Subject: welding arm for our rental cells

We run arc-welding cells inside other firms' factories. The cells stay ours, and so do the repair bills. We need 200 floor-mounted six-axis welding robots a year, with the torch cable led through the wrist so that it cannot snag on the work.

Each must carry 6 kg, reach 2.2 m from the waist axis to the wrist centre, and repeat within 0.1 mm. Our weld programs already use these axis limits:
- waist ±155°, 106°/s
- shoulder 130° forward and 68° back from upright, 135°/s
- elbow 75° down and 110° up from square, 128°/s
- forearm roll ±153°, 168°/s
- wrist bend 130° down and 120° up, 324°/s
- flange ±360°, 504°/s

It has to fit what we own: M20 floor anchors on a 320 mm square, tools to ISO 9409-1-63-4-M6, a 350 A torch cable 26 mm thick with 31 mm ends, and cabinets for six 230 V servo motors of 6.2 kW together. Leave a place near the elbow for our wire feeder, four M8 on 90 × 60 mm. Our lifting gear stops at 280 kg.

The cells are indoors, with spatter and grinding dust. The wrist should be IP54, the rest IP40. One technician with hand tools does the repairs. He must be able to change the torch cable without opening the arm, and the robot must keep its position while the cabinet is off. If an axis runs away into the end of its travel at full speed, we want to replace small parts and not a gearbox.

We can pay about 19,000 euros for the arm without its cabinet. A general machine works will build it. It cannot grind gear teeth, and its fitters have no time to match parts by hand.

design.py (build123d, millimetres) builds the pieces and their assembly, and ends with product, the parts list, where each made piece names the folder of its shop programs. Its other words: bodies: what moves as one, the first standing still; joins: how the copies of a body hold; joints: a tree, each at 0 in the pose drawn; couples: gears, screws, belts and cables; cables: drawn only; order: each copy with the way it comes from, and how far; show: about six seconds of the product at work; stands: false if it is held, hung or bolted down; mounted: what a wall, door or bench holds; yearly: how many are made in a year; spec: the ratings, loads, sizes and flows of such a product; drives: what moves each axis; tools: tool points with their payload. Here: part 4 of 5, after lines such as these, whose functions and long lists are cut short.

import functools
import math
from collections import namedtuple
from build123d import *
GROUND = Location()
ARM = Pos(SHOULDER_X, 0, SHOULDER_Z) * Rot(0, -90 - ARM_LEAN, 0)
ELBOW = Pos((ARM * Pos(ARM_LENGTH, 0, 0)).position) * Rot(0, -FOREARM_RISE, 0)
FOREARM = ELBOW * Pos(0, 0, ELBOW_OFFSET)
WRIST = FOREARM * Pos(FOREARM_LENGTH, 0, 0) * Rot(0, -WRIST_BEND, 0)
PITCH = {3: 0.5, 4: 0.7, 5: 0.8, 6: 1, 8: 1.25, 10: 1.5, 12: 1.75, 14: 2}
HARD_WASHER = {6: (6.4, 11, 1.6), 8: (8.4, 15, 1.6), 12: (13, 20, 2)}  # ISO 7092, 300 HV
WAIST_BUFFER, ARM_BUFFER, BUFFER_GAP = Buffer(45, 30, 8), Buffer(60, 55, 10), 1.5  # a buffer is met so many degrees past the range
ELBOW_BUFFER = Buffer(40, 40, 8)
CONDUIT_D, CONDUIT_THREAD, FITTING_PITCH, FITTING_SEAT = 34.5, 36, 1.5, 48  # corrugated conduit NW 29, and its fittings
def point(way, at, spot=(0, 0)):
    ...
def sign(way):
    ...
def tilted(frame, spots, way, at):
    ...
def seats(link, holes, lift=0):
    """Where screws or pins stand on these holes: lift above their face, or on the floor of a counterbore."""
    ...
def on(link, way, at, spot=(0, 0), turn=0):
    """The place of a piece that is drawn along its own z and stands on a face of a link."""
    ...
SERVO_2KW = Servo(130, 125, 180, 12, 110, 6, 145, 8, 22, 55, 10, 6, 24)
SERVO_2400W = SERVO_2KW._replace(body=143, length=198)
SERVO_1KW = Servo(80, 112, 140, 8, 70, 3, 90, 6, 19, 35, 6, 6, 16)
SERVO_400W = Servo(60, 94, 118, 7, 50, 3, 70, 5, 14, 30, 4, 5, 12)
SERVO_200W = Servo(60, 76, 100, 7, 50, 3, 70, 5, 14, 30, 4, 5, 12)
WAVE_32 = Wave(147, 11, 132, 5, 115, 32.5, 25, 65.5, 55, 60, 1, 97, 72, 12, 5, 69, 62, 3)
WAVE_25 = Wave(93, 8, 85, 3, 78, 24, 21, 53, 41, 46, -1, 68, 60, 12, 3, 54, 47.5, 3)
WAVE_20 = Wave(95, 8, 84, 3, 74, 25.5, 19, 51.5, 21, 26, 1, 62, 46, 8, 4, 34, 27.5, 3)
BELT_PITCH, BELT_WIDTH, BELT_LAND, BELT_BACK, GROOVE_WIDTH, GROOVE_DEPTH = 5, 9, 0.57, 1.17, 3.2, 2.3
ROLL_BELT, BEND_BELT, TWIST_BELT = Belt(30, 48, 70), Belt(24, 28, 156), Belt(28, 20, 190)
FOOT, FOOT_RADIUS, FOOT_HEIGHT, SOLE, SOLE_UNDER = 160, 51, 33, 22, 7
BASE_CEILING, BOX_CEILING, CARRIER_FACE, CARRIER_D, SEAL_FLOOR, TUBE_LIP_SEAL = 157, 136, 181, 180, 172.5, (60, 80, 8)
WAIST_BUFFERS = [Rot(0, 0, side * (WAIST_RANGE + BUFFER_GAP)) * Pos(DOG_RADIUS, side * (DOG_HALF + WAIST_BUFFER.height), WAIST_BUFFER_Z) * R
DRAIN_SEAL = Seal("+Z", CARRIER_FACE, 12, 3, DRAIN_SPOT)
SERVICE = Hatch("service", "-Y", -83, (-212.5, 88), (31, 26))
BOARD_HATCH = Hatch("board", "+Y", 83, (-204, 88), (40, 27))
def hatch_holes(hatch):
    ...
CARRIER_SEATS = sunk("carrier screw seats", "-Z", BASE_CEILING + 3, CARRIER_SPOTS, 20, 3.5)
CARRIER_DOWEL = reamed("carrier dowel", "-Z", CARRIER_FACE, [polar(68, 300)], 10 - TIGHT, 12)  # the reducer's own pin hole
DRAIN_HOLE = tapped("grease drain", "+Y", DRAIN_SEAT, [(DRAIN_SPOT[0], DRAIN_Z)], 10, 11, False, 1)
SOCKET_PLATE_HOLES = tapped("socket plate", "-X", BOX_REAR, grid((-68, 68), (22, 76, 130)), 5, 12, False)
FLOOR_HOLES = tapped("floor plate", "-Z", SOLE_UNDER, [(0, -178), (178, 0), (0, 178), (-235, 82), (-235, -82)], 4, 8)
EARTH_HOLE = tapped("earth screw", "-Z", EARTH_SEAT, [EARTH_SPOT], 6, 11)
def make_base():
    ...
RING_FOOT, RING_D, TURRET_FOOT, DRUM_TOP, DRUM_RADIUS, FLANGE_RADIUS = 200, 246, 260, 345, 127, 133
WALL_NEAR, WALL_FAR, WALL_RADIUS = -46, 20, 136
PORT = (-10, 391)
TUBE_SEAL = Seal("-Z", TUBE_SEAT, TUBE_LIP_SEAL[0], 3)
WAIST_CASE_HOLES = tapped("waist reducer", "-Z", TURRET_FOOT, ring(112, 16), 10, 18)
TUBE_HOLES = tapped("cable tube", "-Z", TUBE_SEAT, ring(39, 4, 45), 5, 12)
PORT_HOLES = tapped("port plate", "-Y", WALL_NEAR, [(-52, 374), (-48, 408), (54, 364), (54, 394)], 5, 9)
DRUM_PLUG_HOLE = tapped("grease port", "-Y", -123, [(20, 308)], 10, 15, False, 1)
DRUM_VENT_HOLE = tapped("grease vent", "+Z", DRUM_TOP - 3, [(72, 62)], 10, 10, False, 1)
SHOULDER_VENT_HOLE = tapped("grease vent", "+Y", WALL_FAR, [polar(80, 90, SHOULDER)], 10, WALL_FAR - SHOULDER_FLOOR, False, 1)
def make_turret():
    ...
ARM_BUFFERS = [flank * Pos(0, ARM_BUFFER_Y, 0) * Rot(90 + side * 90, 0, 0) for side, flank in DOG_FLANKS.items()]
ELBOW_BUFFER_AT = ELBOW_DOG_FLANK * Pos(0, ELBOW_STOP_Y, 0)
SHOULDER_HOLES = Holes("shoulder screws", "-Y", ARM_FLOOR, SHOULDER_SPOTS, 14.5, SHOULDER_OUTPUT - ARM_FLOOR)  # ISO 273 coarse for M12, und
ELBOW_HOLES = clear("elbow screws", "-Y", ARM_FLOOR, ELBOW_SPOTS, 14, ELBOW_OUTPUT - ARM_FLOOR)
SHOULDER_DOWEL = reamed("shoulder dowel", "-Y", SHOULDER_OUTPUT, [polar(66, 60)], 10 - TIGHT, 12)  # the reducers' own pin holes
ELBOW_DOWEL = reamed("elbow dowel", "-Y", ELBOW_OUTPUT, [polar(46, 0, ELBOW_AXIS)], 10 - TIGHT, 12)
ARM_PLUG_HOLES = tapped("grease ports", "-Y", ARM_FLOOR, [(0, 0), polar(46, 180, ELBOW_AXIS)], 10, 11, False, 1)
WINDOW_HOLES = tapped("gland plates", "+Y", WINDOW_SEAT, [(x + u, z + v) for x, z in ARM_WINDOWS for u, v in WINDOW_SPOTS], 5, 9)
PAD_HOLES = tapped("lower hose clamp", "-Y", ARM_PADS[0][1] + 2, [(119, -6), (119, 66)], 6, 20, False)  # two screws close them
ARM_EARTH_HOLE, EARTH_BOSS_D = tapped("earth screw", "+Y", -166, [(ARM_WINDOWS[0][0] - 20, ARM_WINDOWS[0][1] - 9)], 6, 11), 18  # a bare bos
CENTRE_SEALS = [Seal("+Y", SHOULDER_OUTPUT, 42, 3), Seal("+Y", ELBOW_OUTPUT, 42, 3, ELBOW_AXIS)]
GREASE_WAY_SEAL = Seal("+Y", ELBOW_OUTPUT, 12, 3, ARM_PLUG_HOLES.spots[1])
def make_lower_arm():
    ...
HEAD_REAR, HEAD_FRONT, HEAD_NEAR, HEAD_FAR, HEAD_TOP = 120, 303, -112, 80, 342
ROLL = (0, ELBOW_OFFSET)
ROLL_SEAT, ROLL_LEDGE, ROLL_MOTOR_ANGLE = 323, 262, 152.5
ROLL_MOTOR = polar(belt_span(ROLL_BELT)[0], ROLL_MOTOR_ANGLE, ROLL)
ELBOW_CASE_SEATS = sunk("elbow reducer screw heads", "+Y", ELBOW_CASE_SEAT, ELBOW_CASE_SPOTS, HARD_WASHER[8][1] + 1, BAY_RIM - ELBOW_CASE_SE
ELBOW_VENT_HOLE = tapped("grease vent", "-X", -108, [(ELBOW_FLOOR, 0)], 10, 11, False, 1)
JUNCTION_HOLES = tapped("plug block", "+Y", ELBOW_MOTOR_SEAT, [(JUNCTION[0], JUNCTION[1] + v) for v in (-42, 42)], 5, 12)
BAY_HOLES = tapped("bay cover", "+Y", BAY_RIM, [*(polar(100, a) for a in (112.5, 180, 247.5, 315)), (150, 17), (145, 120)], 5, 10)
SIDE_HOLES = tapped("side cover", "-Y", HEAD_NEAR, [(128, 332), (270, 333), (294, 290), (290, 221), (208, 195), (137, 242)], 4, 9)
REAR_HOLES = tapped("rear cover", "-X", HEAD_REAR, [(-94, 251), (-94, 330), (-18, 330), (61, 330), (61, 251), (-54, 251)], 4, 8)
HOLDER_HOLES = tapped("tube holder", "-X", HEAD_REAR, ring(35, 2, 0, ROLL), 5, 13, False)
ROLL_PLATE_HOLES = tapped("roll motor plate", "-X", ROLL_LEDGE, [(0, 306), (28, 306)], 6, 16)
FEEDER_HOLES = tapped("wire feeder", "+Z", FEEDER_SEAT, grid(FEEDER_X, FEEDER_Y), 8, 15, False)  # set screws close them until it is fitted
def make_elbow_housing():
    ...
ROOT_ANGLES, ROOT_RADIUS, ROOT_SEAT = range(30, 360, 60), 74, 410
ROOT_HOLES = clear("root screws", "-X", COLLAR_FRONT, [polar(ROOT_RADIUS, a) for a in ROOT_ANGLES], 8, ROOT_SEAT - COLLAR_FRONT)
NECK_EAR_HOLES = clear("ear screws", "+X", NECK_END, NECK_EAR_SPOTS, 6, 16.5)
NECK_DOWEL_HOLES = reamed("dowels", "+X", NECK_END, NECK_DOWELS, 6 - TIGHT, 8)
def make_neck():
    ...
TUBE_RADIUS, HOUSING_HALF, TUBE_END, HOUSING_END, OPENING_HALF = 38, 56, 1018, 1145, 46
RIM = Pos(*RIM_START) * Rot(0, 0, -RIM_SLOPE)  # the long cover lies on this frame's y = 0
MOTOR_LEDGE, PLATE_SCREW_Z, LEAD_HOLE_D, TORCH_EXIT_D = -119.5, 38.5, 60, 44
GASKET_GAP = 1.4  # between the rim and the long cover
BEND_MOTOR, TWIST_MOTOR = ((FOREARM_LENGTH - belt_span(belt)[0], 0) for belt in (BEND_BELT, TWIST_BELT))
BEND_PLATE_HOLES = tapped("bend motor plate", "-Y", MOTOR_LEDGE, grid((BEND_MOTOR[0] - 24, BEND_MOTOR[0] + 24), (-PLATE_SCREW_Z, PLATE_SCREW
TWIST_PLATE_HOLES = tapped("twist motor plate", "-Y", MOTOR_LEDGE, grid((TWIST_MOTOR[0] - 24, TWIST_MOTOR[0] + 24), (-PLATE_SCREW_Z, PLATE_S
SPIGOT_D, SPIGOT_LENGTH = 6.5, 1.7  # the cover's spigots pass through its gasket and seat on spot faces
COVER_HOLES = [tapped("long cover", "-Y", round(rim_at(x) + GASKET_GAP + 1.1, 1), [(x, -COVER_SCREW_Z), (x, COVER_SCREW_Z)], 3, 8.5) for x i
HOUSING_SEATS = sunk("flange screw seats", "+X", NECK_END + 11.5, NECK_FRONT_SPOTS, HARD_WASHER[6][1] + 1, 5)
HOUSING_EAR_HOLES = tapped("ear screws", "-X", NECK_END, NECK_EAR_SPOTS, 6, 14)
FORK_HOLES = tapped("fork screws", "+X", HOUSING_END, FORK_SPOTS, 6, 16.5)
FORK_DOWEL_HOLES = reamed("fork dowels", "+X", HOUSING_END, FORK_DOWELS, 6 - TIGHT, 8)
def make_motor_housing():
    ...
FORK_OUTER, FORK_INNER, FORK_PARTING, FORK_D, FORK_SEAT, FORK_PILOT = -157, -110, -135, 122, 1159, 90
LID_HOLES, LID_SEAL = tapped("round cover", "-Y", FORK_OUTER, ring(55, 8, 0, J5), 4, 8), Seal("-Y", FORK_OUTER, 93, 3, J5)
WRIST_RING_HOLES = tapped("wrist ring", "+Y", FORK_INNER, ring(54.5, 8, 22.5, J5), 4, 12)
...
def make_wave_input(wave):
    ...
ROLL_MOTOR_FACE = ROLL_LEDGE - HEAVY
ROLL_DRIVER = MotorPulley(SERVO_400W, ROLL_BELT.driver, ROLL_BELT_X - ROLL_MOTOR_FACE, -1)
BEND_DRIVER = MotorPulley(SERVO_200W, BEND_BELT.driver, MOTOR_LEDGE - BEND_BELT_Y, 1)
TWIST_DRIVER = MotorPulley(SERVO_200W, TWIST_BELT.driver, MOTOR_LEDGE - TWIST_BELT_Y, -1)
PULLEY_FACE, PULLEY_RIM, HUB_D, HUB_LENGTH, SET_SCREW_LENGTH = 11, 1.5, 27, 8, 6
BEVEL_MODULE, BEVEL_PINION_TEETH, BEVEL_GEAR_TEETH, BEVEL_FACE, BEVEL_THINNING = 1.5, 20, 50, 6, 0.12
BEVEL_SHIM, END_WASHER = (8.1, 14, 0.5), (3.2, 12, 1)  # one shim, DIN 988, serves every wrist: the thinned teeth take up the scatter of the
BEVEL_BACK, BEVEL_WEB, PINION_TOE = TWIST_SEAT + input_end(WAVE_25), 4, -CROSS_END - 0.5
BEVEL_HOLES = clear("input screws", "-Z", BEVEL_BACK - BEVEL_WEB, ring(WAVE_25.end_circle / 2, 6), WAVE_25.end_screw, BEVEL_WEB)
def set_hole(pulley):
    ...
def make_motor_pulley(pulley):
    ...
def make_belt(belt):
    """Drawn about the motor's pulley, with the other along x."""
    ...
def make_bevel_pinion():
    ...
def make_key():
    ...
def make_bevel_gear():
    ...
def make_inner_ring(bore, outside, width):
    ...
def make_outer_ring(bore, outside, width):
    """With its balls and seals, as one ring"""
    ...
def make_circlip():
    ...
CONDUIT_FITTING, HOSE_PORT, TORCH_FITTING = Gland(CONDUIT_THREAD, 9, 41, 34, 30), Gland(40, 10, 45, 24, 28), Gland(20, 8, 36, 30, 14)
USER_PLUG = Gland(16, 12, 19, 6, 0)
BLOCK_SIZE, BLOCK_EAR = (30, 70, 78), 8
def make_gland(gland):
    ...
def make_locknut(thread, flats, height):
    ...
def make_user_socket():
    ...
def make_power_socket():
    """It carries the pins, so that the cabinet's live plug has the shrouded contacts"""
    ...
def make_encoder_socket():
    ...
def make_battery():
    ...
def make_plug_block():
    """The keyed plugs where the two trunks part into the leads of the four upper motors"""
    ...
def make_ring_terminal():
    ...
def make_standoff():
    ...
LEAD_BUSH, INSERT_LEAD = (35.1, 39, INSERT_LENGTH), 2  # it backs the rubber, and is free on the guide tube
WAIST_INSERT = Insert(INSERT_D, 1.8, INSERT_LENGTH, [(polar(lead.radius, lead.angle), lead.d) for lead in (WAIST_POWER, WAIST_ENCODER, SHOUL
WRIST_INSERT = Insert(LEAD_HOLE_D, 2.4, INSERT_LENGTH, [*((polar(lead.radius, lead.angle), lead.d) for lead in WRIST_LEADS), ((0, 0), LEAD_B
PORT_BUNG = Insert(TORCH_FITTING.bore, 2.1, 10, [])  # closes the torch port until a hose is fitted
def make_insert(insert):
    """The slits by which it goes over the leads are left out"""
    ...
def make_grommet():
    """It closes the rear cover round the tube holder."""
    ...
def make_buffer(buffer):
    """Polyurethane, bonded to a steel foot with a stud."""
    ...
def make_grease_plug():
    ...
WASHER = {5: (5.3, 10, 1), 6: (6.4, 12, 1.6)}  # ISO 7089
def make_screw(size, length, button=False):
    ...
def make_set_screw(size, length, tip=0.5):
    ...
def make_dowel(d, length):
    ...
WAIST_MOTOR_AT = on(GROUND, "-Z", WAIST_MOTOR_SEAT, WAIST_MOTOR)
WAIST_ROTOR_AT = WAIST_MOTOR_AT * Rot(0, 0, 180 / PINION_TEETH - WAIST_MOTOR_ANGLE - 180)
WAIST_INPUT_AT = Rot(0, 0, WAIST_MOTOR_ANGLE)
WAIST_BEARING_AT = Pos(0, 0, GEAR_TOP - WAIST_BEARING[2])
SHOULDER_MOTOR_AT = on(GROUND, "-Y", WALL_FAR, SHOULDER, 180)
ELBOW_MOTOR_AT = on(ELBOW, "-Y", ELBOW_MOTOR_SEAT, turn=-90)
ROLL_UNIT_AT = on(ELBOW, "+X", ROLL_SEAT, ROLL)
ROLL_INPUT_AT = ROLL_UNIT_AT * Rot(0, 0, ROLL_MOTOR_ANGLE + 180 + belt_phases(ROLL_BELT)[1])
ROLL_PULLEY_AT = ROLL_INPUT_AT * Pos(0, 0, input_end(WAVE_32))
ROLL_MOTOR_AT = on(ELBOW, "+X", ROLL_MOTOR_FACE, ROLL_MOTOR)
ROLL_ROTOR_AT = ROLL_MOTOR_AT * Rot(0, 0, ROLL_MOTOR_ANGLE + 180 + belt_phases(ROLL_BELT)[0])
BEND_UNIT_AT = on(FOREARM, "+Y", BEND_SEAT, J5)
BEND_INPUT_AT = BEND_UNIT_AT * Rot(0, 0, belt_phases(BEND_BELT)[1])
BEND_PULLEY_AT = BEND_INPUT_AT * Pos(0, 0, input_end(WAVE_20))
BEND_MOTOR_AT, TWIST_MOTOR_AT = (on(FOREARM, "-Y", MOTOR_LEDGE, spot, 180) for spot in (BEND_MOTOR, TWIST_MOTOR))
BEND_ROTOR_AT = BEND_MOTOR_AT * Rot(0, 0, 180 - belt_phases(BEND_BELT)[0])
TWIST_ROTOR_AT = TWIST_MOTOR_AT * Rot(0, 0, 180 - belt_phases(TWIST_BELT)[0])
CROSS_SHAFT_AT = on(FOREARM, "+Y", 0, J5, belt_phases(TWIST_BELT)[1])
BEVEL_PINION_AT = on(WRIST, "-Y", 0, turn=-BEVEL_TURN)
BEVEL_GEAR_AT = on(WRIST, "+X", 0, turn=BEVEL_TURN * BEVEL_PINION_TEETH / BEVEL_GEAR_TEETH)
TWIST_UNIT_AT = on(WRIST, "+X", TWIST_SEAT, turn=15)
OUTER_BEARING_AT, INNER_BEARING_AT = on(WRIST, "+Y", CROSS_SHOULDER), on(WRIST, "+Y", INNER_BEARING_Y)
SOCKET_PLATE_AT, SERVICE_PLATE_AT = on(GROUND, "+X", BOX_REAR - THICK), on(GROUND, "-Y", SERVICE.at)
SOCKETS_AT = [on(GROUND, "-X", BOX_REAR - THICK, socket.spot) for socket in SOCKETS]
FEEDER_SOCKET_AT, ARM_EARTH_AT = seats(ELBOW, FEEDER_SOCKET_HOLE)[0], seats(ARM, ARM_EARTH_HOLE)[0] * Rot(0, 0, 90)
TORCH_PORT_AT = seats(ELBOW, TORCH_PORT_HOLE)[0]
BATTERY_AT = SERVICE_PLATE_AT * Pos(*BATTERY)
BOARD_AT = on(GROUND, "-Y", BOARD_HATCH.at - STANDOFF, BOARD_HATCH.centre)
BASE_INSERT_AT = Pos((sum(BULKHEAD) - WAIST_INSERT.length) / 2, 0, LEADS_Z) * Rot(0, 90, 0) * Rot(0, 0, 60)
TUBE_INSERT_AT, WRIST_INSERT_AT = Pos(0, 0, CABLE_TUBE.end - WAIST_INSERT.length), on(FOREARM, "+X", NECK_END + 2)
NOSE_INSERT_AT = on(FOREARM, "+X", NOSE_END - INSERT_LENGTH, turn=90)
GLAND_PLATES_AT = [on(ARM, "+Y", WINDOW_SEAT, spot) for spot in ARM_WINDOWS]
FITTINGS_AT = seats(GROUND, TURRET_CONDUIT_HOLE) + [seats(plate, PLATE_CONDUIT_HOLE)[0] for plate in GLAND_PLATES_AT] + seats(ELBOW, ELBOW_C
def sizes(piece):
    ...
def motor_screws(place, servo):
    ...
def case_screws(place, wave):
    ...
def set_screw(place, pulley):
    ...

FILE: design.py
def on_washers(name, screw, body, places):
    """Screws that bear on a casting, each on a hard washer."""
    size = sizes(screw)[0]
    return {f"{name} washers": ("Hard washer" + f" M{size}" * (size < 12), body, places), name: (screw, body, [place * Pos(0, 0, HARD_WASHER[size][2]) for place in places])}


def grease_plugs(name, body, link, holes, plug="Grease plug"):
    return {f"{name} ring": ("Plug ring", body, seats(link, holes)), name: (plug, body, seats(link, holes, PLUG_RING[2]))}


def plate_screws(name, screw, body, link, thick, *rows):
    """The screws in a motor plate's slots, each on a washer."""
    size = rows[0].d
    return {label: (piece, body, [place for holes in rows for place in seats(link, holes, thick + lift)])
            for label, piece, lift in ((f"{name} washers", f"Washer M{size}", 0), (name, screw, WASHER[size][2]))}


# Each set of fasteners: its piece, the body that carries it, and its places.
# Cap screws are class 12.9, in zinc flake where bright; in aluminium they are tightened to 25 N m (M8), 10 (M6), 6 (M5), 3 (M4) and 1.3 (M3).
# On the plastic covers they take only 0.5 N m (M5), 0.27 (M4) and 0.12 (M3) over their running torque.
# All screws have thread locker, those of the plastic covers a nylon patch instead,
# and the wrist's machined joints have anaerobic sealant
FASTENERS = {
    "socket plate": ("Screw M5x12", "base", seats(GROUND, SOCKET_PLATE_HOLES, THICK)),
    "sockets": ("Button screw M4x8", "base", seats(SOCKET_PLATE_AT, SOCKET_HOLES, 4)),
    "service plate": ("Button screw M4x8", "base", seats(GROUND, hatch_holes(SERVICE), THIN)),
    "battery": ("Button screw M3x10", "base", seats(BATTERY_AT, BATTERY_HOLES, THIN)),
    "standoffs": ("Standoff", "base", tilted(BOARD_AT, BOARD_HOLES, "+Z", -STANDOFF)),
    "standoff screws": ("Button screw M3x10", "base", tilted(BOARD_AT, BOARD_HOLES, "-Z", -STANDOFF - THIN)),
    "board": ("Button screw M3x6", "base", tilted(BOARD_AT, BOARD_HOLES, "+Z", BOARD_THICK)),
    "board plate": ("Button screw M4x8", "base", seats(GROUND, hatch_holes(BOARD_HATCH), THIN)),
    "earth": ("Screw M6x10", "base", seats(GROUND, EARTH_HOLE, 1)),
    "floor plate": ("Button screw M4x8", "base", seats(GROUND, FLOOR_HOLES, FLOOR_PLATE.thick)),
    "waist stop": ("Screw M12x40", "base", seats(GROUND, WAIST_STOP_SEATS)),
    "waist buffers": ("Buffer", "base", WAIST_BUFFERS),
    **grease_plugs("drain", "base", GROUND, DRAIN_HOLE, "Drain plug"),
    "carrier dowel": ("Dowel 10x24", "base", seats(GROUND, CARRIER_DOWEL, -CARRIER_DOWEL.depth)),
    "carrier": ("Screw M12x40", "base", seats(GROUND, CARRIER_SEATS)),
    "cable tube": ("Screw M5x16", "turret", seats(GROUND, TUBE_HOLES, TUBE_FLANGE)),
    "centre gear": ("Screw M6x35", "waist input", seats(WAIST_INPUT_AT, GEAR_SEATS)),
    "waist case": ("Screw M10x75", "turret", seats(GROUND, WAIST_CASE_HOLES, TURRET_FOOT - RING_FOOT)),
    "dog": ("Screw M8x55", "turret", seats(GROUND, DOG_SEATS)),
    "pinion": ("Screw M6x20", "waist rotor", [WAIST_ROTOR_AT * Pos(0, 0, PINION_WASHER.end)]),
    "waist motor": ("Screw M8x25", "turret", motor_screws(WAIST_MOTOR_AT, SERVO_2KW)),
    **grease_plugs("drum plug", "turret", GROUND, DRUM_PLUG_HOLE),
    **grease_plugs("drum vent", "turret", GROUND, DRUM_VENT_HOLE),
    **grease_plugs("shoulder vent", "turret", GROUND, SHOULDER_VENT_HOLE),
    "port plate": ("Screw M5x12", "turret", seats(GROUND, PORT_HOLES, THICK)),
    "shoulder case": ("Screw M10x35", "turret", seats(GROUND, SHOULDER_CASE_SEATS)),
    "shoulder stop": ("Black screw M10x35", "turret", seats(GROUND, SHOULDER_STOP_SEATS)),
    "shoulder gear": ("Screw M6x60", "shoulder rotor", [SHOULDER_MOTOR_AT * Pos(0, 0, SHOULDER_GEAR.seat)]),
    "shoulder motor": ("Screw M8x25", "turret", motor_screws(SHOULDER_MOTOR_AT, SERVO_2400W)),
    "turret fitting": ("Conduit fitting", "turret", FITTINGS_AT[:1]),
    "arm earth": ("Screw M6x10", "arm", seats(ARM, ARM_EARTH_HOLE, 1)),
    "gland plates": ("Screw M5x12", "arm", seats(ARM, WINDOW_HOLES, THICK)),
    "arm fittings": ("Conduit fitting", "arm", FITTINGS_AT[1:3]),
    "arm buffers": ("Shoulder buffer", "arm", [ARM * frame for frame in ARM_BUFFERS]),
    "elbow buffer": ("Elbow buffer", "arm", [ARM * ELBOW_BUFFER_AT]),
    "shoulder dowel": ("Dowel 10x24", "arm", seats(ARM, SHOULDER_DOWEL, -SHOULDER_DOWEL.depth)),
    "elbow dowel": ("Dowel 10x24", "arm", seats(ARM, ELBOW_DOWEL, -ELBOW_DOWEL.depth)),
    **on_washers("shoulder output", "Screw M12x50", "arm", seats(ARM, SHOULDER_HOLES)),
    "elbow output": ("Screw M14x65", "arm", seats(ARM, ELBOW_HOLES)),
    **grease_plugs("arm plugs", "arm", ARM, ARM_PLUG_HOLES),
    "blanking screws": ("Painted screw M6x10", "arm", seats(ARM, PAD_HOLES)),
    **on_washers("elbow case", "Screw M8x65", "elbow", seats(ELBOW, ELBOW_CASE_SEATS)),
    **grease_plugs("elbow vent", "elbow", ELBOW, ELBOW_VENT_HOLE),
    "elbow gear": ("Screw M6x60", "elbow rotor", [ELBOW_MOTOR_AT * Pos(0, 0, ELBOW_GEAR.seat)]),
    "elbow motor": ("Screw M6x20", "elbow", motor_screws(ELBOW_MOTOR_AT, SERVO_1KW)),
    "plug block": ("Screw M5x16", "elbow", seats(ELBOW, JUNCTION_HOLES, BLOCK_EAR)),
    "elbow fitting": ("Conduit fitting", "elbow", FITTINGS_AT[3:]),
    "feeder threads": ("Set screw M8x10", "elbow", seats(ELBOW, FEEDER_HOLES)),
    "roll pulley": ("Screw M3x20", "roll input", seats(ROLL_PULLEY_AT, ROLL_PULLEY_HOLES)),
    "roll case": ("Screw M5x25", "elbow", case_screws(ROLL_UNIT_AT, WAVE_32)),
    "tube holder": ("Screw M5x16", "elbow", seats(ELBOW, HOLDER_HOLES, HOLDER_FLANGE)),
    "sleeve": ("Button screw M4x8", "elbow", seats(ELBOW, HOLDER_SLEEVE_HOLE)),
    "sleeve nose": ("Button screw M4x8", "elbow", seats(FOREARM, NOSE_HOLE)),
    "guide tube": ("Pointed set screw", "elbow", seats(FOREARM, GUIDE_HOLE, POINTED_LENGTH - (GUIDE_HOLE.d - POINT_FLAT) / 2)),
    "roll motor": ("Screw M5x12", "elbow", motor_screws(ROLL_MOTOR_AT, SERVO_400W)),
    "roll driver": ("Set screw M4x6", "roll rotor", set_screw(ROLL_ROTOR_AT, ROLL_DRIVER)),
    **plate_screws("roll plate", "Screw M6x20", "elbow", ELBOW, ROLL_PLATE.thick, ROLL_PLATE_HOLES),
    "bay cover": ("Screw M5x12", "elbow", seats(ELBOW, BAY_HOLES, COVER_LUG)),
    "side cover": ("Screw M4x10", "elbow", seats(ELBOW, SIDE_HOLES, COVER_LUG)),
    "rear cover": ("Screw M4x10", "elbow", seats(ELBOW, REAR_HOLES, COVER_LUG)),
    "collar": ("Screw M5x25", "forearm", seats(FOREARM, COLLAR_HOLES)),

    "zero tag": ("Button screw M3x6", "forearm", seats(FOREARM, TAG_HOLES, ZERO_TAG.thick)),
    "collar dowel": ("Dowel 6x16", "forearm", seats(FOREARM, COLLAR_DOWEL, -COLLAR_DOWEL.depth)),
    **on_washers("neck", "Painted screw M8x35", "forearm", tilted(FOREARM, ROOT_HOLES.spots, "+X", ROOT_SEAT)),
    "neck dowels": ("Dowel 6x16", "forearm", seats(FOREARM, NECK_DOWEL_HOLES, -NECK_DOWEL_HOLES.depth)),
    **on_washers("housing flange", "Painted screw M6x25", "forearm", seats(FOREARM, HOUSING_SEATS)),
    **on_washers("housing ears", "Painted screw M6x30", "forearm", seats(FOREARM, HOUSING_EAR_HOLES, NECK_EAR_HOLES.depth)),
    "fork dowels": ("Dowel 6x16", "forearm", seats(FOREARM, FORK_DOWEL_HOLES, -FORK_DOWEL_HOLES.depth)),
    **on_washers("fork", "Painted screw M6x30", "forearm", seats(FOREARM, FORK_HOLES, FORK_SEAT - HOUSING_END)),
    "wrist ring": ("Screw M4x16", "forearm", seats(FOREARM, WRIST_RING_HOLES, RING_FLANGE)),
    "bend pulley": ("Screw M3x12", "bend input", seats(BEND_PULLEY_AT, BEND_PULLEY_HOLES)),
    "bend case": ("Screw M3x16", "forearm", case_screws(BEND_UNIT_AT, WAVE_20)),
    "bend motor": ("Screw M5x12", "forearm", motor_screws(BEND_MOTOR_AT, SERVO_200W)),
    "bend driver": ("Set screw M4x6", "bend rotor", set_screw(BEND_ROTOR_AT, BEND_DRIVER)),
    "twist motor": ("Screw M5x12", "forearm", motor_screws(TWIST_MOTOR_AT, SERVO_200W)),
    "twist driver": ("Set screw M4x6", "twist rotor", set_screw(TWIST_ROTOR_AT, TWIST_DRIVER)),
    **plate_screws("motor plates", "Screw M5x16", "forearm", FOREARM, BEND_PLATE.thick, BEND_PLATE_HOLES, TWIST_PLATE_HOLES),
    "long cover": ("Screw M3x12", "forearm", [place for holes in COVER_HOLES for place in seats(FOREARM, holes, COVER_LUG + SPIGOT_LENGTH)]),
    "round cover": ("Button screw M4x8", "forearm", seats(FOREARM, LID_HOLES, THIN)),
    "wrist plate": ("Screw M4x20", "wrist", seats(WRIST, PLATE_SEATS)),
    "bevel pinion": ("Button screw M3x8", "cross shaft", seats(CROSS_SHAFT_AT, CROSS_END_HOLE, END_WASHER[2] - CROSS_END - PINION_TOE)),
    "belt flange": ("Button screw M5x10", "cross shaft", seats(CROSS_SHAFT_AT, BELT_FLANGE_HOLE, BELT_FLANGE[2])),
    "head foot": ("Screw M5x25", "wrist", seats(WRIST, FOOT_SEATS)),
    "head ears": ("Screw M5x16", "wrist", seats(WRIST, EAR_HOLES, EAR)),
    "bevel gear": ("Screw M3x8", "twist input", seats(BEVEL_GEAR_AT, BEVEL_HOLES)),
    "twist case": ("Screw M3x16", "wrist", case_screws(TWIST_UNIT_AT, WAVE_25)),
    "tool flange": ("Screw M3x10", "flange", seats(WRIST, TOOL_SEATS)),
}


def fitted(piece, shape=None):
    """Every copy of one kind of fastener, in its place."""
    shape = shape or make_screw(*sizes(piece), piece.startswith("Button"))
    return [place * shape for kind, _, places in FASTENERS.values() if kind == piece for place in places]


if __name__ == "__main__":
    assembly = Compound(children=[
        GROUND * make_base(),  # Base-1
        Pos(0, 0, SOLE_UNDER - FLOOR_PLATE.thick) * make_floor_plate(),  # Floor plate-1
        SOCKET_PLATE_AT * make_socket_plate(),  # Socket plate-1
        SOCKETS_AT[0] * make_power_socket(),  # Power socket-1
        SOCKETS_AT[1] * make_encoder_socket(),  # Encoder socket-1
        SERVICE_PLATE_AT * make_service_plate(),  # Service plate-1
        SERVICE_PLATE_AT * Pos(*USER_SOCKET, THIN) * make_user_socket(),  # User socket-1
        SERVICE_PLATE_AT * Pos(*USER_SOCKET) * Rot(180, 0, 0) * make_locknut(USER_PLUG.thread, USER_PLUG.flats, 3),  # User socket nut-1
        BATTERY_AT * make_battery(),  # Battery-1
        on(GROUND, "-Y", BOARD_HATCH.at + THIN) * make_board_plate(),  # Board plate-1
        BOARD_AT * make_battery_board(),  # Battery board-1
        seats(GROUND, EARTH_HOLE)[0] * make_ring_terminal(),  # Earth terminal-1
        GROUND * make_waist_stop(),  # Waist stop-1
        Pos(0, 0, SEAL_FLOOR) * make_shaft_seal(CABLE_TUBE.outside[0][0], *TUBE_LIP_SEAL[1:]),  # Tube seal-1
        in_groove(GROUND, CARRIER_SEAL),  # O-ring 90x3-1
        GROUND * make_waist_carrier(),  # Waist reducer carrier-1
        GROUND * make_waist_case(),  # Waist reducer case-1
        WAIST_INPUT_AT * make_waist_input(),  # Waist reducer input-1
        WAIST_INPUT_AT * make_centre_gear(),  # Centre gear-1
        WAIST_BEARING_AT * make_inner_ring(*WAIST_BEARING),  # Gear bearing inner ring-1
        WAIST_BEARING_AT * make_outer_ring(*WAIST_BEARING),  # Gear bearing outer ring-1
        in_groove(GROUND, WAIST_CASE_SEAL),  # O-ring 202x3-1
        GROUND * make_turret(),  # Turret-1
        GROUND * make_cable_tube(),  # Cable tube-1
        in_groove(GROUND, TUBE_SEAL),  # O-ring 60x3-1
        *[place * make_insert(WAIST_INSERT) for place in (BASE_INSERT_AT, TUBE_INSERT_AT)],  # Cable seal
        GROUND * make_dog(),  # Dog-1
        WAIST_MOTOR_AT * make_motor_case(SERVO_2KW),  # Motor 2 kW case-1
        WAIST_ROTOR_AT * make_motor_rotor(SERVO_2KW),  # Motor 2 kW rotor-1
        in_groove(WAIST_MOTOR_AT, MOTOR_SEALS[SERVO_2KW]),  # O-ring 114x3-1
        WAIST_ROTOR_AT * make_pinion(),  # Pinion-1
        WAIST_ROTOR_AT * make_pinion_washer(),  # Pinion washer-1
        on(GROUND, "-Y", WALL_NEAR) * make_port_plate(),  # Port plate-1
        on(GROUND, "-Y", WALL_NEAR - THICK, PORT) * make_gland(HOSE_PORT),  # Hose port-1
        on(GROUND, "+Y", WALL_NEAR, PORT) * make_locknut(HOSE_PORT.thread, 46, 5),  # Hose port nut-1
        GROUND * make_shoulder_stop(),  # Shoulder stop-1
        in_groove(GROUND, SHOULDER_CASE_SEAL),  # O-ring 196x3-1
        GROUND * make_shoulder_case(),  # Shoulder reducer case-1
        ARM * make_shoulder_output(),  # Shoulder reducer output-1
        SHOULDER_MOTOR_AT * make_input_gear(SHOULDER_GEAR),  # Shoulder reducer input gear-1
        SHOULDER_MOTOR_AT * make_motor_case(SERVO_2400W),  # Shoulder motor case-1
        SHOULDER_MOTOR_AT * make_motor_rotor(SERVO_2400W),  # Shoulder motor rotor-1
        in_groove(SHOULDER_MOTOR_AT, MOTOR_SEALS[SERVO_2400W]),  # O-ring 114x3-2
        ARM * make_lower_arm(),  # Lower arm-1
        ARM_EARTH_AT * make_ring_terminal(),  # Earth terminal-2
        *[place * make_gland_plate() for place in GLAND_PLATES_AT],  # Gland plate
        *[in_groove(ARM, seal) for seal in CENTRE_SEALS],  # O-ring 42x3
        in_groove(ARM, GREASE_WAY_SEAL),  # O-ring 12x3-1
        in_groove(GROUND, DRAIN_SEAL),  # O-ring 12x3-2
        ARM * make_elbow_output(),  # Elbow reducer output-1
        ELBOW * make_elbow_case(),  # Elbow reducer case-1
        ELBOW_MOTOR_AT * make_input_gear(ELBOW_GEAR),  # Elbow reducer input gear-1
        in_groove(ELBOW, ELBOW_CASE_SEAL),  # O-ring 158x2-1
        ELBOW * make_elbow_ring(),  # Elbow ring-1
        ELBOW * make_elbow_housing(),  # Elbow housing-1
        ELBOW_MOTOR_AT * make_motor_case(SERVO_1KW),  # Elbow motor case-1
        ELBOW_MOTOR_AT * make_motor_rotor(SERVO_1KW),  # Elbow motor rotor-1
        in_groove(ELBOW_MOTOR_AT, MOTOR_SEALS[SERVO_1KW]),  # O-ring 72x2-1
        ELBOW * make_plug_block(),  # Plug block-1
        TORCH_PORT_AT * make_gland(TORCH_FITTING),  # Torch port-1
        TORCH_PORT_AT * Pos(0, 0, TORCH_FITTING.height - PORT_BUNG.length) * make_insert(PORT_BUNG),  # Port bung-1
        FEEDER_SOCKET_AT * make_user_socket(),  # User socket-2
        ELBOW * make_bay_cover(),  # Bay cover-1
        ELBOW * make_side_cover(),  # Side cover-1
        ELBOW * make_rear_cover(),  # Rear cover-1
        on(ELBOW, "+X", HEAD_REAR - REAR_HEIGHT, ROLL) * make_grommet(),  # Grommet-1
        on(ELBOW, "+X", ROLL_MOTOR_FACE) * make_roll_motor_plate(),  # Roll motor plate-1
        ROLL_MOTOR_AT * make_motor_case(SERVO_400W),  # Roll motor case-1
        ROLL_ROTOR_AT * make_motor_rotor(SERVO_400W),  # Roll motor rotor-1
        ROLL_ROTOR_AT * make_motor_pulley(ROLL_DRIVER),  # Roll motor pulley-1
        on(ELBOW, "+X", ROLL_BELT_X, ROLL_MOTOR, ROLL_MOTOR_ANGLE + 180) * make_belt(ROLL_BELT),  # Roll belt-1
        ROLL_PULLEY_AT * make_roll_pulley(),  # Roll pulley-1
        ROLL_INPUT_AT * make_wave_input(WAVE_32),  # Roll reducer input-1
        ROLL_UNIT_AT * make_wave_case(WAVE_32),  # Roll reducer case-1
        ROLL_UNIT_AT * make_wave_output(WAVE_32),  # Roll reducer output-1
        ELBOW * make_tube_holder(),  # Tube holder-1
        FOREARM * make_collar(),  # Collar-1
        FOREARM * make_guide_tube(),  # Guide tube-1
        FOREARM * make_sleeve(),  # Sleeve-1
        FOREARM * make_sleeve_nose(),  # Sleeve nose-1
        on(FOREARM, "-Y", TAG_SEAT) * make_zero_tag(),  # Zero tag-1
        FOREARM * make_neck(),  # Neck-1
        FOREARM * make_motor_housing(),  # Motor housing-1
        *[place * make_insert(WRIST_INSERT) for place in (WRIST_INSERT_AT, NOSE_INSERT_AT)],  # Lead seal
        *[place * make_washer(*LEAD_BUSH) for place in (WRIST_INSERT_AT, NOSE_INSERT_AT)],  # Lead bush
        *[on(FOREARM, way, x) * make_tube_mouth() for way, x in (("+X", TUBE_END), ("-X", HOLDER_START))],  # Tube mouth
        on(FOREARM * RIM, "-Y", GASKET_GAP) * make_gasket(),  # Gasket-1
        FOREARM * make_long_cover(),  # Long cover-1
        on(FOREARM, "-Y", MOTOR_LEDGE) * make_bend_motor_plate(),  # Bend motor plate-1
        BEND_MOTOR_AT * make_motor_case(SERVO_200W),  # Bend motor case-1
        BEND_ROTOR_AT * make_motor_rotor(SERVO_200W),  # Bend motor rotor-1
        BEND_ROTOR_AT * make_motor_pulley(BEND_DRIVER),  # Bend motor pulley-1
        on(FOREARM, "+Y", BEND_BELT_Y, BEND_MOTOR) * make_belt(BEND_BELT),  # Bend belt-1
        on(FOREARM, "-Y", MOTOR_LEDGE) * make_twist_motor_plate(),  # Twist motor plate-1
        TWIST_MOTOR_AT * make_motor_case(SERVO_200W),  # Twist motor case-1
        TWIST_ROTOR_AT * make_motor_rotor(SERVO_200W),  # Twist motor rotor-1
        TWIST_ROTOR_AT * make_motor_pulley(TWIST_DRIVER),  # Twist motor pulley-1
        on(FOREARM, "+Y", TWIST_BELT_Y, TWIST_MOTOR) * make_belt(TWIST_BELT),  # Twist belt-1
        FOREARM * make_wrist_fork(),  # Wrist fork-1
        in_groove(FOREARM, LID_SEAL),  # O-ring 93x3-1
        on(FOREARM, "-Y", FORK_OUTER) * make_round_cover(),  # Round cover-1
        FOREARM * make_wrist_ring(),  # Wrist ring-1
        BEND_PULLEY_AT * make_bend_pulley(),  # Bend pulley-1
        BEND_INPUT_AT * make_wave_input(WAVE_20),  # Bend reducer input-1
        BEND_UNIT_AT * make_wave_case(WAVE_20),  # Bend reducer case-1
        on(WRIST, "+Y", BEND_SEAT) * make_wave_output(WAVE_20),  # Bend reducer output-1
        WRIST * make_wrist_plate(),  # Wrist plate-1
        CROSS_SHAFT_AT * make_cross_shaft(),  # Cross shaft-1
        seats(CROSS_SHAFT_AT, BELT_FLANGE_HOLE)[0] * make_washer(*BELT_FLANGE),  # Belt flange-1
        OUTER_BEARING_AT * make_inner_ring(*OUTER_BEARING),  # Pulley bearing inner ring-1
        OUTER_BEARING_AT * make_outer_ring(*OUTER_BEARING),  # Pulley bearing outer ring-1
        INNER_BEARING_AT * make_inner_ring(*INNER_BEARING),  # Bevel bearing inner ring-1
        INNER_BEARING_AT * make_outer_ring(*INNER_BEARING),  # Bevel bearing outer ring-1
        on(WRIST, "+Y", CIRCLIP_Y) * make_circlip(),  # Circlip-1
        on(WRIST, "+Y", CIRCLIP_Y) * make_washer(*BEVEL_SHIM),  # Bevel shim-1
        on(CROSS_SHAFT_AT, "+X", INNER_BEARING[0] / 2 - KEY_DEPTH, (0, KEY_Y), 90) * make_key(),  # Key-1
        BEVEL_PINION_AT * make_bevel_pinion(),  # Bevel pinion-1
        on(WRIST, "+Y", -PINION_TOE) * make_washer(*END_WASHER),  # End washer-1
        WRIST * make_wrist_head(),  # Wrist head-1
        on(WRIST, "-X", RECESS_FLOOR) * make_shaft_seal(*LINER_SEAL),  # Liner seal-1
        BEVEL_GEAR_AT * make_bevel_gear(),  # Bevel gear-1
        BEVEL_GEAR_AT * Pos(0, 0, TWIST_SEAT) * make_wave_input(WAVE_25),  # Twist reducer input-1
        TWIST_UNIT_AT * make_wave_case(WAVE_25),  # Twist reducer case-1
        TWIST_UNIT_AT * make_wave_output(WAVE_25),  # Twist reducer output-1
        WRIST * make_tool_flange(),  # Tool flange-1
        on(WRIST, "-X", 0) * make_liner(),  # Liner-1
        *fitted("Conduit fitting", make_gland(CONDUIT_FITTING)),  # Conduit fitting
        *fitted("Buffer", make_buffer(WAIST_BUFFER)),  # Buffer
        *fitted("Shoulder buffer", make_buffer(ARM_BUFFER)),  # Shoulder buffer
        *fitted("Elbow buffer", make_buffer(ELBOW_BUFFER)),  # Elbow buffer
        *fitted("Drain plug", make_grease_plug()),  # Drain plug
        *fitted("Grease plug", make_grease_plug()),  # Grease plug
        *fitted("Plug ring", make_washer(*PLUG_RING)),  # Plug ring
        *fitted("Washer M5", make_washer(*WASHER[5])),  # Washer M5
        *fitted("Washer M6", make_washer(*WASHER[6])),  # Washer M6
        *fitted("Hard washer M6", make_washer(*HARD_WASHER[6])),  # Hard washer M6
        *fitted("Hard washer M8", make_washer(*HARD_WASHER[8])),  # Hard washer M8
        *fitted("Hard washer", make_washer(*HARD_WASHER[12])),  # Hard washer
        *fitted("Standoff", make_standoff()),  # Standoff
        *fitted("Dowel 10x24", make_dowel(10, 24)),  # Dowel 10x24
        *fitted("Dowel 6x16", make_dowel(6, 16)),  # Dowel 6x16
        *fitted("Set screw M4x6", make_set_screw(4, SET_SCREW_LENGTH)),  # Set screw M4x6
        *fitted("Pointed set screw", make_set_screw(HOLDER_SET_HOLE.d, POINTED_LENGTH, (HOLDER_SET_HOLE.d - POINT_FLAT) / 2)),  # Pointed set screw
        *fitted("Set screw M8x10", make_set_screw(8, 10)),  # Set screw M8x10
        *fitted("Button screw M3x6"),  # Button screw M3x6
        *fitted("Button screw M3x8"),  # Button screw M3x8
        *fitted("Button screw M3x10"),  # Button screw M3x10
        *fitted("Button screw M4x8"),  # Button screw M4x8
        *fitted("Button screw M5x10"),  # Button screw M5x10
        *fitted("Black screw M10x35"),  # Black screw M10x35
        *fitted("Painted screw M6x10"),  # Painted screw M6x10
        *fitted("Painted screw M6x25"),  # Painted screw M6x25
        *fitted("Painted screw M6x30"),  # Painted screw M6x30
        *fitted("Painted screw M8x35"),  # Painted screw M8x35
        *fitted("Screw M3x8"),  # Screw M3x8
        *fitted("Screw M3x10"),  # Screw M3x10
        *fitted("Screw M3x12"),  # Screw M3x12
        *fitted("Screw M3x16"),  # Screw M3x16
        *fitted("Screw M3x20"),  # Screw M3x20
        *fitted("Screw M4x10"),  # Screw M4x10
        *fitted("Screw M4x16"),  # Screw M4x16
        *fitted("Screw M4x20"),  # Screw M4x20
        *fitted("Screw M5x12"),  # Screw M5x12
        *fitted("Screw M5x16"),  # Screw M5x16
        *fitted("Screw M5x25"),  # Screw M5x25
        *fitted("Screw M6x10"),  # Screw M6x10
        *fitted("Screw M6x20"),  # Screw M6x20
        *fitted("Screw M6x35"),  # Screw M6x35
        *fitted("Screw M6x60"),  # Screw M6x60
        *fitted("Screw M8x25"),  # Screw M8x25
        *fitted("Screw M8x55"),  # Screw M8x55
        *fitted("Screw M8x65"),  # Screw M8x65
        *fitted("Screw M10x35"),  # Screw M10x35
        *fitted("Screw M10x75"),  # Screw M10x75
        *fitted("Screw M12x40"),  # Screw M12x40
        *fitted("Screw M12x50"),  # Screw M12x50
        *fitted("Screw M14x65"),  # Screw M14x65
    ])


# ---------------------------------------------------------------- product
GREEN, BLACK, COVER_GREY, ANODISED = "#86c514 paint", "#222224 paint", "#3a3a3e plastic", "#26262a anodised"
IRON, CAST_ALLOY, ALLOY, SHEET, GEAR_STEEL = "ductile iron", "aluminium A356", "aluminium 6061-T6", "mild steel S235", "alloy steel 42CrMo4"

MADE = {
    "Base": (IRON, BLACK), "Turret": (IRON, GREEN), "Lower arm": (IRON, GREEN), "Elbow housing": (CAST_ALLOY, GREEN), "Neck": (CAST_ALLOY, GREEN),
    "Motor housing": (CAST_ALLOY, GREEN), "Wrist fork": (CAST_ALLOY, GREEN), "Elbow ring": ("steel C45", GREEN), "Collar": (ALLOY, ANODISED),
    "Wrist ring": (ALLOY, ANODISED), "Wrist plate": (ALLOY, ANODISED), "Wrist head": (ALLOY, ANODISED),
    "Roll pulley": (ALLOY, "aluminium"), "Bend pulley": (ALLOY, "aluminium"), "Centre gear": (GEAR_STEEL, "steel"), "Pinion": (GEAR_STEEL, "steel"),
    "Pinion washer": ("steel C45", "steel"), "Cable tube": ("steel C45", "steel"), "Cross shaft": ("steel C45", "blackened steel"), "Tool flange": ("steel C45", "blackened steel"),
    "Dog": ("steel C45", "zinc steel"), "Waist stop": ("structural steel S355", "blackened steel"), "Shoulder stop": ("steel C45", "blackened steel"),
    "Sleeve": (ALLOY, "aluminium"), "Liner": ("steel C45", "blackened steel"),
    "Floor plate": (SHEET, BLACK), "Socket plate": (SHEET, BLACK), "Service plate": (SHEET, "#4a4a4c paint"), "Port plate": (SHEET, BLACK), "Gland plate": (SHEET, GREEN),
    "Roll motor plate": (SHEET, "zinc steel"), "Bend motor plate": (SHEET, "zinc steel"), "Twist motor plate": (SHEET, "zinc steel"),
    "Round cover": ("aluminium 5052-H32", BLACK), "Zero tag": ("stainless steel 304", "stainless steel"),
    **{f"{which} cover": ("PC-ABS V0", COVER_GREY) for which in ("Bay", "Side", "Rear", "Long")},
    "Battery board": ("FR4", "green"), "Board plate": (SHEET, BLACK), "Tube holder": (ALLOY, "aluminium"), "Gasket": ("foam", "black foam"),
    "Sleeve nose": ("acetal (POM)", "black plastic"), "Tube mouth": ("acetal (POM)", "black plastic"), "Guide tube": (ALLOY, "aluminium"),
}


def threads(*rows):
    return [{"male": False, "d": holes.d, "pitch": holes.pitch, "from": point(holes.way, holes.at, spot), "to": point(holes.way, holes.at - sign(holes.way) * holes.depth, spot)}
            for holes in rows for spot in holes.spots]


def thread(male, d, pitch, start, end):
    return [{"male": male, "d": d, "pitch": pitch, "from": [0, 0, start], "to": [0, 0, end]}]


def bought(name, material, finish, grams, screwed=()):
    return {"bought": name, "material": material, "finish": finish, "grams": grams, **({"threads": screwed} if screwed else {})}


def motor_pieces(piece, servo, rating, brake, grams):
    name = f"AC servo motor {servo.frame} frame, 230 V, {rating}, with 24 V brake of {brake} N m, shaft seal and absolute encoder"
    return {f"{piece} case": bought(name, "aluminium", BLACK, round(0.75 * grams)),
            f"{piece} rotor": bought(name, "steel", "steel", round(0.25 * grams), threads(shaft_hole(servo)) if servo in MOTOR_SEALS else ())}


def unit_pieces(joint, name, **parts):
    return {f"{joint} reducer {part.replace('_', ' ')}": bought(name, "alloy steel", finish, grams, threads(*rows)) for part, (finish, grams, *rows) in parts.items()}


def wave_pieces(joint, wave, rating, case, output, shaft, finish="grey steel"):
    return unit_pieces(joint, f"hollow-shaft strain wave reducer with crossed roller bearing, bore {wave.bore}, size {rating}", case=(finish, case),
                       output=("bright steel", output, output_threads(wave)), input=("bright steel", shaft, input_threads(wave)))


def drive_pieces(joint, belt, pulley, grams):
    return {f"{joint} belt": {**bought(f"timing belt round-tooth 5 mm, {BELT_WIDTH} wide, endless, {BELT_PITCH * belt.teeth} long, {belt.teeth} teeth", "rubber", "black rubber", round(0.18 * belt.teeth)), "flexible": True},
            f"{joint} motor pulley": bought(f"timing pulley HTD 5M, {pulley.teeth} teeth, {BELT_WIDTH} mm belt, bore {pulley.servo.shaft}, keyway", "aluminium", "aluminium", grams, threads(set_hole(pulley)))}


def gland_piece(name, gland, grams):
    return bought(name, "brass", "nickel", grams, thread(True, gland.thread, FITTING_PITCH, 0, -gland.length))


def screw_piece(piece):
    standard = {"Button": "ISO7380", "Set": "ISO4026", "Dowel": "ISO2338", "Washer": "ISO7089"}.get(piece.split()[0], "ISO4762")
    finish = GREEN if piece.startswith("Painted") else "blackened steel" if piece in ("Screw M10x75", "Black screw M10x35") else "zinc steel"
    return {"bought": f"{standard} {piece.split()[-1]}", "finish": finish}


WAIST_RATIO, SHOULDER_RATIO, ELBOW_RATIO, ROLL_RATIO, BEND_RATIO, TWIST_RATIO = 36.75, 121, 153, 100, 80, 30
THIN_BEARING = "thin section bearing 60 x 78 x 10, radial, 11.4 kN"
BEVELS = f"straight bevel gear, module {BEVEL_MODULE}, hardened steel, each tooth thinned by {BEVEL_THINNING}"
PIECES = {
    **{piece: {"folder": piece.lower().replace(" ", "_"), "material": material, "finish": finish} for piece, (material, finish) in MADE.items()},
    **motor_pieces("Motor 2 kW", SERVO_2KW, "2 kW, 9.55 N m, 9.5 A, to 3000 rpm", 14, 9500),
    **motor_pieces("Shoulder motor", SERVO_2400W, "2.4 kW, 11.5 N m, 11.5 A, to 3000 rpm", 16, 11000),
    **motor_pieces("Elbow motor", SERVO_1KW, "1 kW, 3.18 N m, 5 A, to 6000 rpm", 3.8, 3600),
    **motor_pieces("Roll motor", SERVO_400W, "400 W, 1.27 N m, 2.8 A, to 6000 rpm", 1.3, 1700),
    **motor_pieces("Bend motor", SERVO_200W, "200 W, 0.64 N m, 1.6 A, to 6000 rpm", 1.3, 1300),
    **motor_pieces("Twist motor", SERVO_200W, "200 W, 0.64 N m, 1.6 A, to 6000 rpm", 1.3, 1300),
    **unit_pieces("Waist", f"cycloidal reducer, hollow 100C, {WAIST_RATIO} to 1, 980 N m, with main bearings", case=("bright steel", 8000),
                  carrier=("blackened steel", 10000, CARRIER_THREADS), input=("steel", 1500, INPUT_HOLES)),
    **unit_pieces("Shoulder", f"cycloidal reducer 110E, {SHOULDER_RATIO} to 1, 1078 N m, with main bearings", case=("steel", 5000),
                  output=("steel", 11900, SHOULDER_THREADS), input_gear=("steel", 500)),
    **unit_pieces("Elbow", f"cycloidal reducer 40E, {ELBOW_RATIO} to 1, 412 N m, with main bearings", case=("bright steel", 3200),
                  output=("steel", 5800, ELBOW_THREADS), input_gear=("steel", 340)),
    **wave_pieces("Roll", WAVE_32, f"32, {ROLL_RATIO} to 1, 56 N m, sealed, tilt 580 N m", 2800, 750, 350), **wave_pieces("Bend", WAVE_20, f"20, {BEND_RATIO} to 1, 34 N m", 938, 276, 120),
    **wave_pieces("Twist", WAVE_25, f"25, {TWIST_RATIO} to 1, 15 N m", 790, 300, 210, "blackened steel"),
    **drive_pieces("Roll", ROLL_BELT, ROLL_DRIVER, 65), **drive_pieces("Bend", BEND_BELT, BEND_DRIVER, 41), **drive_pieces("Twist", TWIST_BELT, TWIST_DRIVER, 56),
    "Bevel pinion": bought(f"{BEVELS}, {BEVEL_PINION_TEETH} teeth, bore 8 with keyway", "steel", "steel", 44),
    "Key": bought("parallel key DIN6885 A 2 x 2 x 8, steel C45", "steel C45", "steel", 0.24), "End washer": bought("wide washer 3.2 x 12 x 1", "steel", "zinc steel", 0.8),
    "Belt flange": bought("wide washer {} x {} x {}".format(*BELT_FLANGE), "steel", "zinc steel", 11),
    "Bevel gear": bought(f"{BEVELS}, {BEVEL_GEAR_TEETH} teeth, ring type, bore 41", "steel", "steel", 200),
    "Gear bearing inner ring": bought(THIN_BEARING, "bearing steel", "steel", 43), "Gear bearing outer ring": bought(THIN_BEARING, "bearing steel", "steel", 60),
    # Both are the kind with two rubber seals
    **{f"{piece} bearing {side} ring": {"bought": f"BEARING {number}"} for piece, number in (("Pulley", 6801), ("Bevel", 608)) for side in ("inner", "outer")},
    "Circlip": {**bought("bore circlip DIN 472 22 x 1, groove 23 x 1.1", "spring steel", "blackened steel", 1), "flexible": True},
    "Tube seal": bought("rotary shaft seal 60 x 80 x 8, type A, nbr", "rubber", "black rubber", 39), "Liner seal": bought("rotary shaft seal 40 x 47 x 4, type G, nbr", "rubber", "black rubber", 4),
    **{piece: bought("washer ISO 7092 for M{}, {} x {} x {}, 300 HV".format(size, *HARD_WASHER[size]), "steel", finish, grams)
       for piece, size, finish, grams in (("Hard washer M6", 6, GREEN, 0.8), ("Hard washer M8", 8, GREEN, 1.5), ("Hard washer", 12, "zinc steel", 2.8))},
    **{piece: bought(f"polyurethane stop buffer {d} x {height}, 90 Shore A, stud M{stud} x {stud}", "TPU", "black rubber", grams, thread(True, stud, PITCH[stud], 0, -stud))
       for piece, (d, height, stud), grams in (("Buffer", WAIST_BUFFER, 83), ("Shoulder buffer", ARM_BUFFER, 230), ("Elbow buffer", ELBOW_BUFFER, 80))},
    "Bevel shim": bought("shim ring 8 x 14 x 0.5, steel, DIN 988", "steel", "steel", 0.4), "Plug ring": bought("flat sealing ring DIN 7603 10 x 14 x 1, copper, for M10", "copper", "copper", 0.6),
    **{f"O-ring {size}": {"bought": f"ORING {size}"} for size in ("12x3", "42x3", "60x3", "72x2", "90x3", "93x3", "114x3", "158x2", "196x3", "202x3")},
    "Power socket": bought("heavy-duty inlet size 16B with male insert, 400 V, 6 x 40 A, 24 x 16 A and earth", "aluminium", "dark grey paint", 240),
    "Encoder socket": bought("heavy-duty socket size 10B with female insert, 42 x 10 A and earth", "aluminium", "dark grey paint", 170),
    "User socket": gland_piece("circular socket M12 A, 8 pins, front mount, 30 V, 2 A", USER_PLUG, 21),
    "User socket nut": bought("locknut M16 x 1.5", "brass", "nickel", 3, thread(False, USER_PLUG.thread, FITTING_PITCH, 0, 3)),
    "Battery": bought("encoder battery 3.6 V 2.6 Ah, primary cell ER14505 in a holder with keyed plug", "plastic", "black plastic", 28, threads(BATTERY_HOLES)),
    "Earth terminal": bought("ring terminal M6 for 4 mm2", "copper", "tin", 3),
    "Plug block": bought("connector block with keyed, latching plugs and their cable clamps, 400 V, 16 A", "PA6", "black plastic", 180),
    "Hose port": gland_piece("conduit fitting M40 x 1.5, straight", HOSE_PORT, 160), "Torch port": gland_piece("conduit fitting M20 x 1.5, straight", TORCH_FITTING, 140),
    "Hose port nut": bought("locknut M40 x 1.5", "brass", "nickel", 20, thread(False, HOSE_PORT.thread, FITTING_PITCH, 0, 5)),
    "Conduit fitting": bought("swivel fitting M36 x 1.5 for corrugated conduit NW 29, straight", "PA6", "black plastic", 38, thread(True, CONDUIT_THREAD, FITTING_PITCH, 0, -CONDUIT_FITTING.length)),
    **{piece: bought("screw plug DIN908 M10x1, steel, hexagon socket 5", "steel", finish, 8, thread(True, 10, 1, 0, -8)) for piece, finish in (("Grease plug", GREEN), ("Drain plug", BLACK))},
    "Standoff": bought(f"brass spacer M3 x {STANDOFF}, tapped through", "brass", "brass", 2, thread(False, 3, 0.5, 0, STANDOFF)),
    **{piece: bought(f"rubber grommet insert {insert.d} x {insert.length} for {leads}", "rubber", "black rubber", grams) for piece, insert, leads, grams in (
        ("Cable seal", WAIST_INSERT, "eight cables, split", 28), ("Lead seal", WRIST_INSERT, "a bush and four cables, split", 32))},
    "Lead bush": bought("plastic plain bush 35 x 39 x 16", "plastic", "dark grey plastic", 5),
    "Port bung": bought("rubber sealing plug 14 x 10", "rubber", "black rubber", 2),
    "Grommet": bought("rubber grommet for a 56 mm hole, 56 x 50, 3 mm panel", "rubber", "black rubber", 6),
    **{piece: screw_piece(piece) for piece, _, _ in FASTENERS.values() if "crew M" in piece or piece.startswith(("Dowel", "Washer"))},
    "Pointed set screw": bought("socket set screw with cone point, ISO 4027, M5 x 8", "steel", "zinc steel", 0.8, thread(True, 5, PITCH[5], 0, 2 - POINTED_LENGTH)),
}


def named(*pieces):
    return [piece if piece.rpartition("-")[2].isdigit() else f"{piece}-1" for piece in pieces]


def copies(name):
    """The names of the copies in one set of fasteners."""
    piece, _, places = FASTENERS[name]
    before = sum(len(FASTENERS[other][2]) for other in list(FASTENERS)[:list(FASTENERS).index(name)] if FASTENERS[other][0] == piece)
    return [f"{piece}-{before + k + 1}" for k in range(len(places))]


BODIES = {
    "base": [],
    "turret": ["Turret", "Waist reducer case", "O-ring 202x3", "Cable tube", "O-ring 60x3", "Cable seal-2", "Gear bearing inner ring", "Dog", "Motor 2 kW case", "Shoulder motor case", "O-ring 114x3-1", "O-ring 114x3-2",
               "Port plate", "Hose port", "Hose port nut", "Shoulder stop", "O-ring 196x3", "Shoulder reducer case"],
    "waist input": ["Waist reducer input", "Centre gear", "Gear bearing outer ring"],
    "waist rotor": ["Motor 2 kW rotor", "Pinion", "Pinion washer"],
    "shoulder rotor": ["Shoulder motor rotor", "Shoulder reducer input gear"],
    "arm": ["Lower arm", "Shoulder reducer output", "Elbow reducer output", "O-ring 42x3-1", "O-ring 42x3-2", "O-ring 12x3", "Gland plate-1", "Gland plate-2", "Earth terminal-2"],
    "elbow": ["Elbow housing", "Elbow reducer case", "Elbow ring", "O-ring 158x2", "Elbow motor case", "O-ring 72x2", "Plug block", "Torch port", "Port bung", "User socket-2", "Bay cover", "Side cover",
              "Rear cover", "Grommet", "Roll motor plate", "Roll motor case", "Roll belt", "Roll reducer case",
              "Tube holder", "Sleeve", "Sleeve nose", "Lead seal-2", "Lead bush-2", "Guide tube", "Tube mouth-2"],
    "elbow rotor": ["Elbow motor rotor", "Elbow reducer input gear"],
    "roll rotor": ["Roll motor rotor", "Roll motor pulley"],
    "roll input": ["Roll reducer input", "Roll pulley"],
    "forearm": ["Neck", "Roll reducer output", "Collar", "Zero tag", "Motor housing", "Long cover", "Bend motor plate", "Bend motor case", "Bend belt",
                "Twist motor plate", "Twist motor case", "Twist belt", "Lead seal", "Lead bush", "Tube mouth", "Gasket", "Wrist fork", "O-ring 93x3", "Round cover", "Wrist ring", "Bend reducer case"],
    "bend rotor": ["Bend motor rotor", "Bend motor pulley"],
    "bend input": ["Bend reducer input", "Bend pulley", "Pulley bearing outer ring"],
    "wrist": ["Wrist plate", "Bend reducer output", "Bevel bearing outer ring", "Circlip", "Wrist head", "Liner", "Twist reducer case"],
    "twist rotor": ["Twist motor rotor", "Twist motor pulley"],
    "cross shaft": ["Cross shaft", "Belt flange", "Pulley bearing inner ring", "Bevel bearing inner ring", "Bevel shim", "Key", "Bevel pinion", "End washer"],
    "twist input": ["Twist reducer input", "Bevel gear"],
    "flange": ["Tool flange", "Twist reducer output", "Liner seal"],
}


def heading(place, local=(0, 0, 1)):
    return [round(c, 6) for c in (place * Pos(local)).position - place.position]


def hinge(name, carrier, body, place, limits=None):
    return {"name": name, "type": "hinge", "on": carrier, "moves": body, "at": place.position, "axis": heading(place), **({"range": limits} if limits else {})}


def geared(follower, driver, first, second, **how):
    return {"follows": follower, "drive": driver, "between": named(first, second), **how}


def drive(joint, motor, rated, peak, speed):
    return {"joint": joint, "by": named(f"{motor} case", f"{motor} rotor"), "rated": rated, "peak": peak, "speed": speed, "brake": True}


def put(link, way, travel, *pieces):
    return {"put": named(*pieces), "from": heading(link, point(way, sign(way))), "travel": travel}


def join(group, link, way, travel):
    return {"put": ["@" + group], "from": heading(link, point(way, sign(way))), "travel": travel}


def fasten(*sets, travel=80):
    return [{"put": copies(name), "from": heading(FASTENERS[name][2][0]), "travel": travel} for name in sets]


def plugged(*sets):
    return [step for name in sets for step in fasten(f"{name} ring", name)]


def washered(*sets, travel=80):
    return [step for name in sets for step in fasten(f"{name} washers", name, travel=travel)]


def one_by_one(name, travel):
    """The copies of a set that point different ways."""
    return [{"put": [copy], "from": heading(place), "travel": travel} for copy, place in zip(copies(name), FASTENERS[name][2])]


def first(*pieces):
    return {"put": named(*pieces)}


def aside(group, *steps):
    return {"group": group, "steps": list(steps)}


def motor(name):
    return first(f"{name} case", f"{name} rotor")


def unit(joint, *parts):
    return [f"{joint} reducer {part}" for part in parts or ("case", "output", "input")]


def belt_motor(joint, place):
    """A motor with its plate and pulley, built on the bench."""
    name = joint.lower()
    return aside(f"{name} motor", motor(f"{joint} motor"), put(place, "+Z", 50, f"{joint} motor plate"), *fasten(f"{name} motor"),
                 put(place, "+Z", 50, f"{joint} motor pulley"), *fasten(f"{name} driver"))


ORDER = [
    first("Base"), put(GROUND, "-X", 160, "Cable seal-1"), put(GROUND, "-Z", 150, "Earth terminal"), *fasten("earth", travel=160),
    aside("board", first("Board plate"), *fasten("standoffs", "standoff screws"), put(GROUND, "-Y", 30, "Battery board"), *fasten("board")),
    join("board", GROUND, "+Y", 50), *fasten("board plate"),
    put(GROUND, "-X", 30, "Socket plate"), *fasten("socket plate"), put(GROUND, "-X", 40, "Power socket", "Encoder socket"), *fasten("sockets"),
    aside("service", first("Service plate"), put(GROUND, "-Y", 30, "User socket"), put(GROUND, "+Y", 30, "User socket nut", "Battery"), *fasten("battery")),
    join("service", GROUND, "-Y", 40), *fasten("service plate"),
    aside("waist stop", first("Waist stop"), *one_by_one("waist buffers", 20)), join("waist stop", GROUND, "+Z", 40),
    put(GROUND, "+Z", 40, "Tube seal", "O-ring 90x3", "O-ring 12x3-2"), *fasten("waist stop"), *plugged("drain"),
    aside("tube", first("Cable tube"), put(GROUND, "+Z", 30, "Cable seal-2", "O-ring 60x3")),
    aside("turret", first("Turret"), join("tube", GROUND, "-Z", 120), *fasten("cable tube"),
          aside("waist reducer", first(*unit("Waist", "case", "carrier", "input")), *fasten("carrier dowel"), put(GROUND, "+Z", 30, "Centre gear", "O-ring 202x3"), *fasten("centre gear"),
                put(GROUND, "+Z", 30, "Gear bearing inner ring", "Gear bearing outer ring")),
          join("waist reducer", GROUND, "-Z", 170), *fasten("waist case"), put(GROUND, "-Z", 70, "Dog"), *fasten("dog")),
    # The turret hangs on its eye bolt, and two long M12 studs in the carrier guide it down, so that the tube meets its seal centred.
    join("turret", GROUND, "+Z", 120), *fasten("carrier", travel=190), put(GROUND, "-Z", 20, "Floor plate"), *fasten("floor plate"),
    aside("waist motor", motor("Motor 2 kW"), put(WAIST_MOTOR_AT, "+Z", 70, "Pinion", "O-ring 114x3-1"), put(WAIST_MOTOR_AT, "+Z", 20, "Pinion washer"), *fasten("pinion")),
    join("waist motor", GROUND, "+Z", 120), *fasten("waist motor", "turret fitting"), *plugged("drum plug", "drum vent", "shoulder vent"),
    aside("port", first("Port plate"), put(GROUND, "-Y", 30, "Hose port"), put(GROUND, "+Y", 30, "Hose port nut")), join("port", GROUND, "-Y", 40), *fasten("port plate"),
    aside("shoulder reducer", first(*unit("Shoulder", "case", "output")), *fasten("shoulder dowel")),
    put(GROUND, "-Y", 60, "O-ring 196x3"), join("shoulder reducer", GROUND, "-Y", 80), *fasten("shoulder case"),
    put(GROUND, "-Y", 80, "Shoulder stop"), *fasten("shoulder stop"),
    aside("shoulder motor", motor("Shoulder motor"), put(SHOULDER_MOTOR_AT, "+Z", 70, "Shoulder reducer input gear", "O-ring 114x3-2"), *fasten("shoulder gear")),
    join("shoulder motor", GROUND, "+Y", 130), *fasten("shoulder motor"),
    aside("arm", first("Lower arm"), put(ARM, "+Y", 80, "Earth terminal-2"), *fasten("arm earth"),
          put(ARM, "+Y", 60, "Gland plate-1", "Gland plate-2", "O-ring 42x3-1", "O-ring 42x3-2", "O-ring 12x3"),
          *fasten("gland plates", "arm fittings", "blanking screws"), *one_by_one("arm buffers", 20), *fasten("elbow buffer", travel=20)),
    join("arm", ARM, "-Y", 80), *washered("shoulder output"),
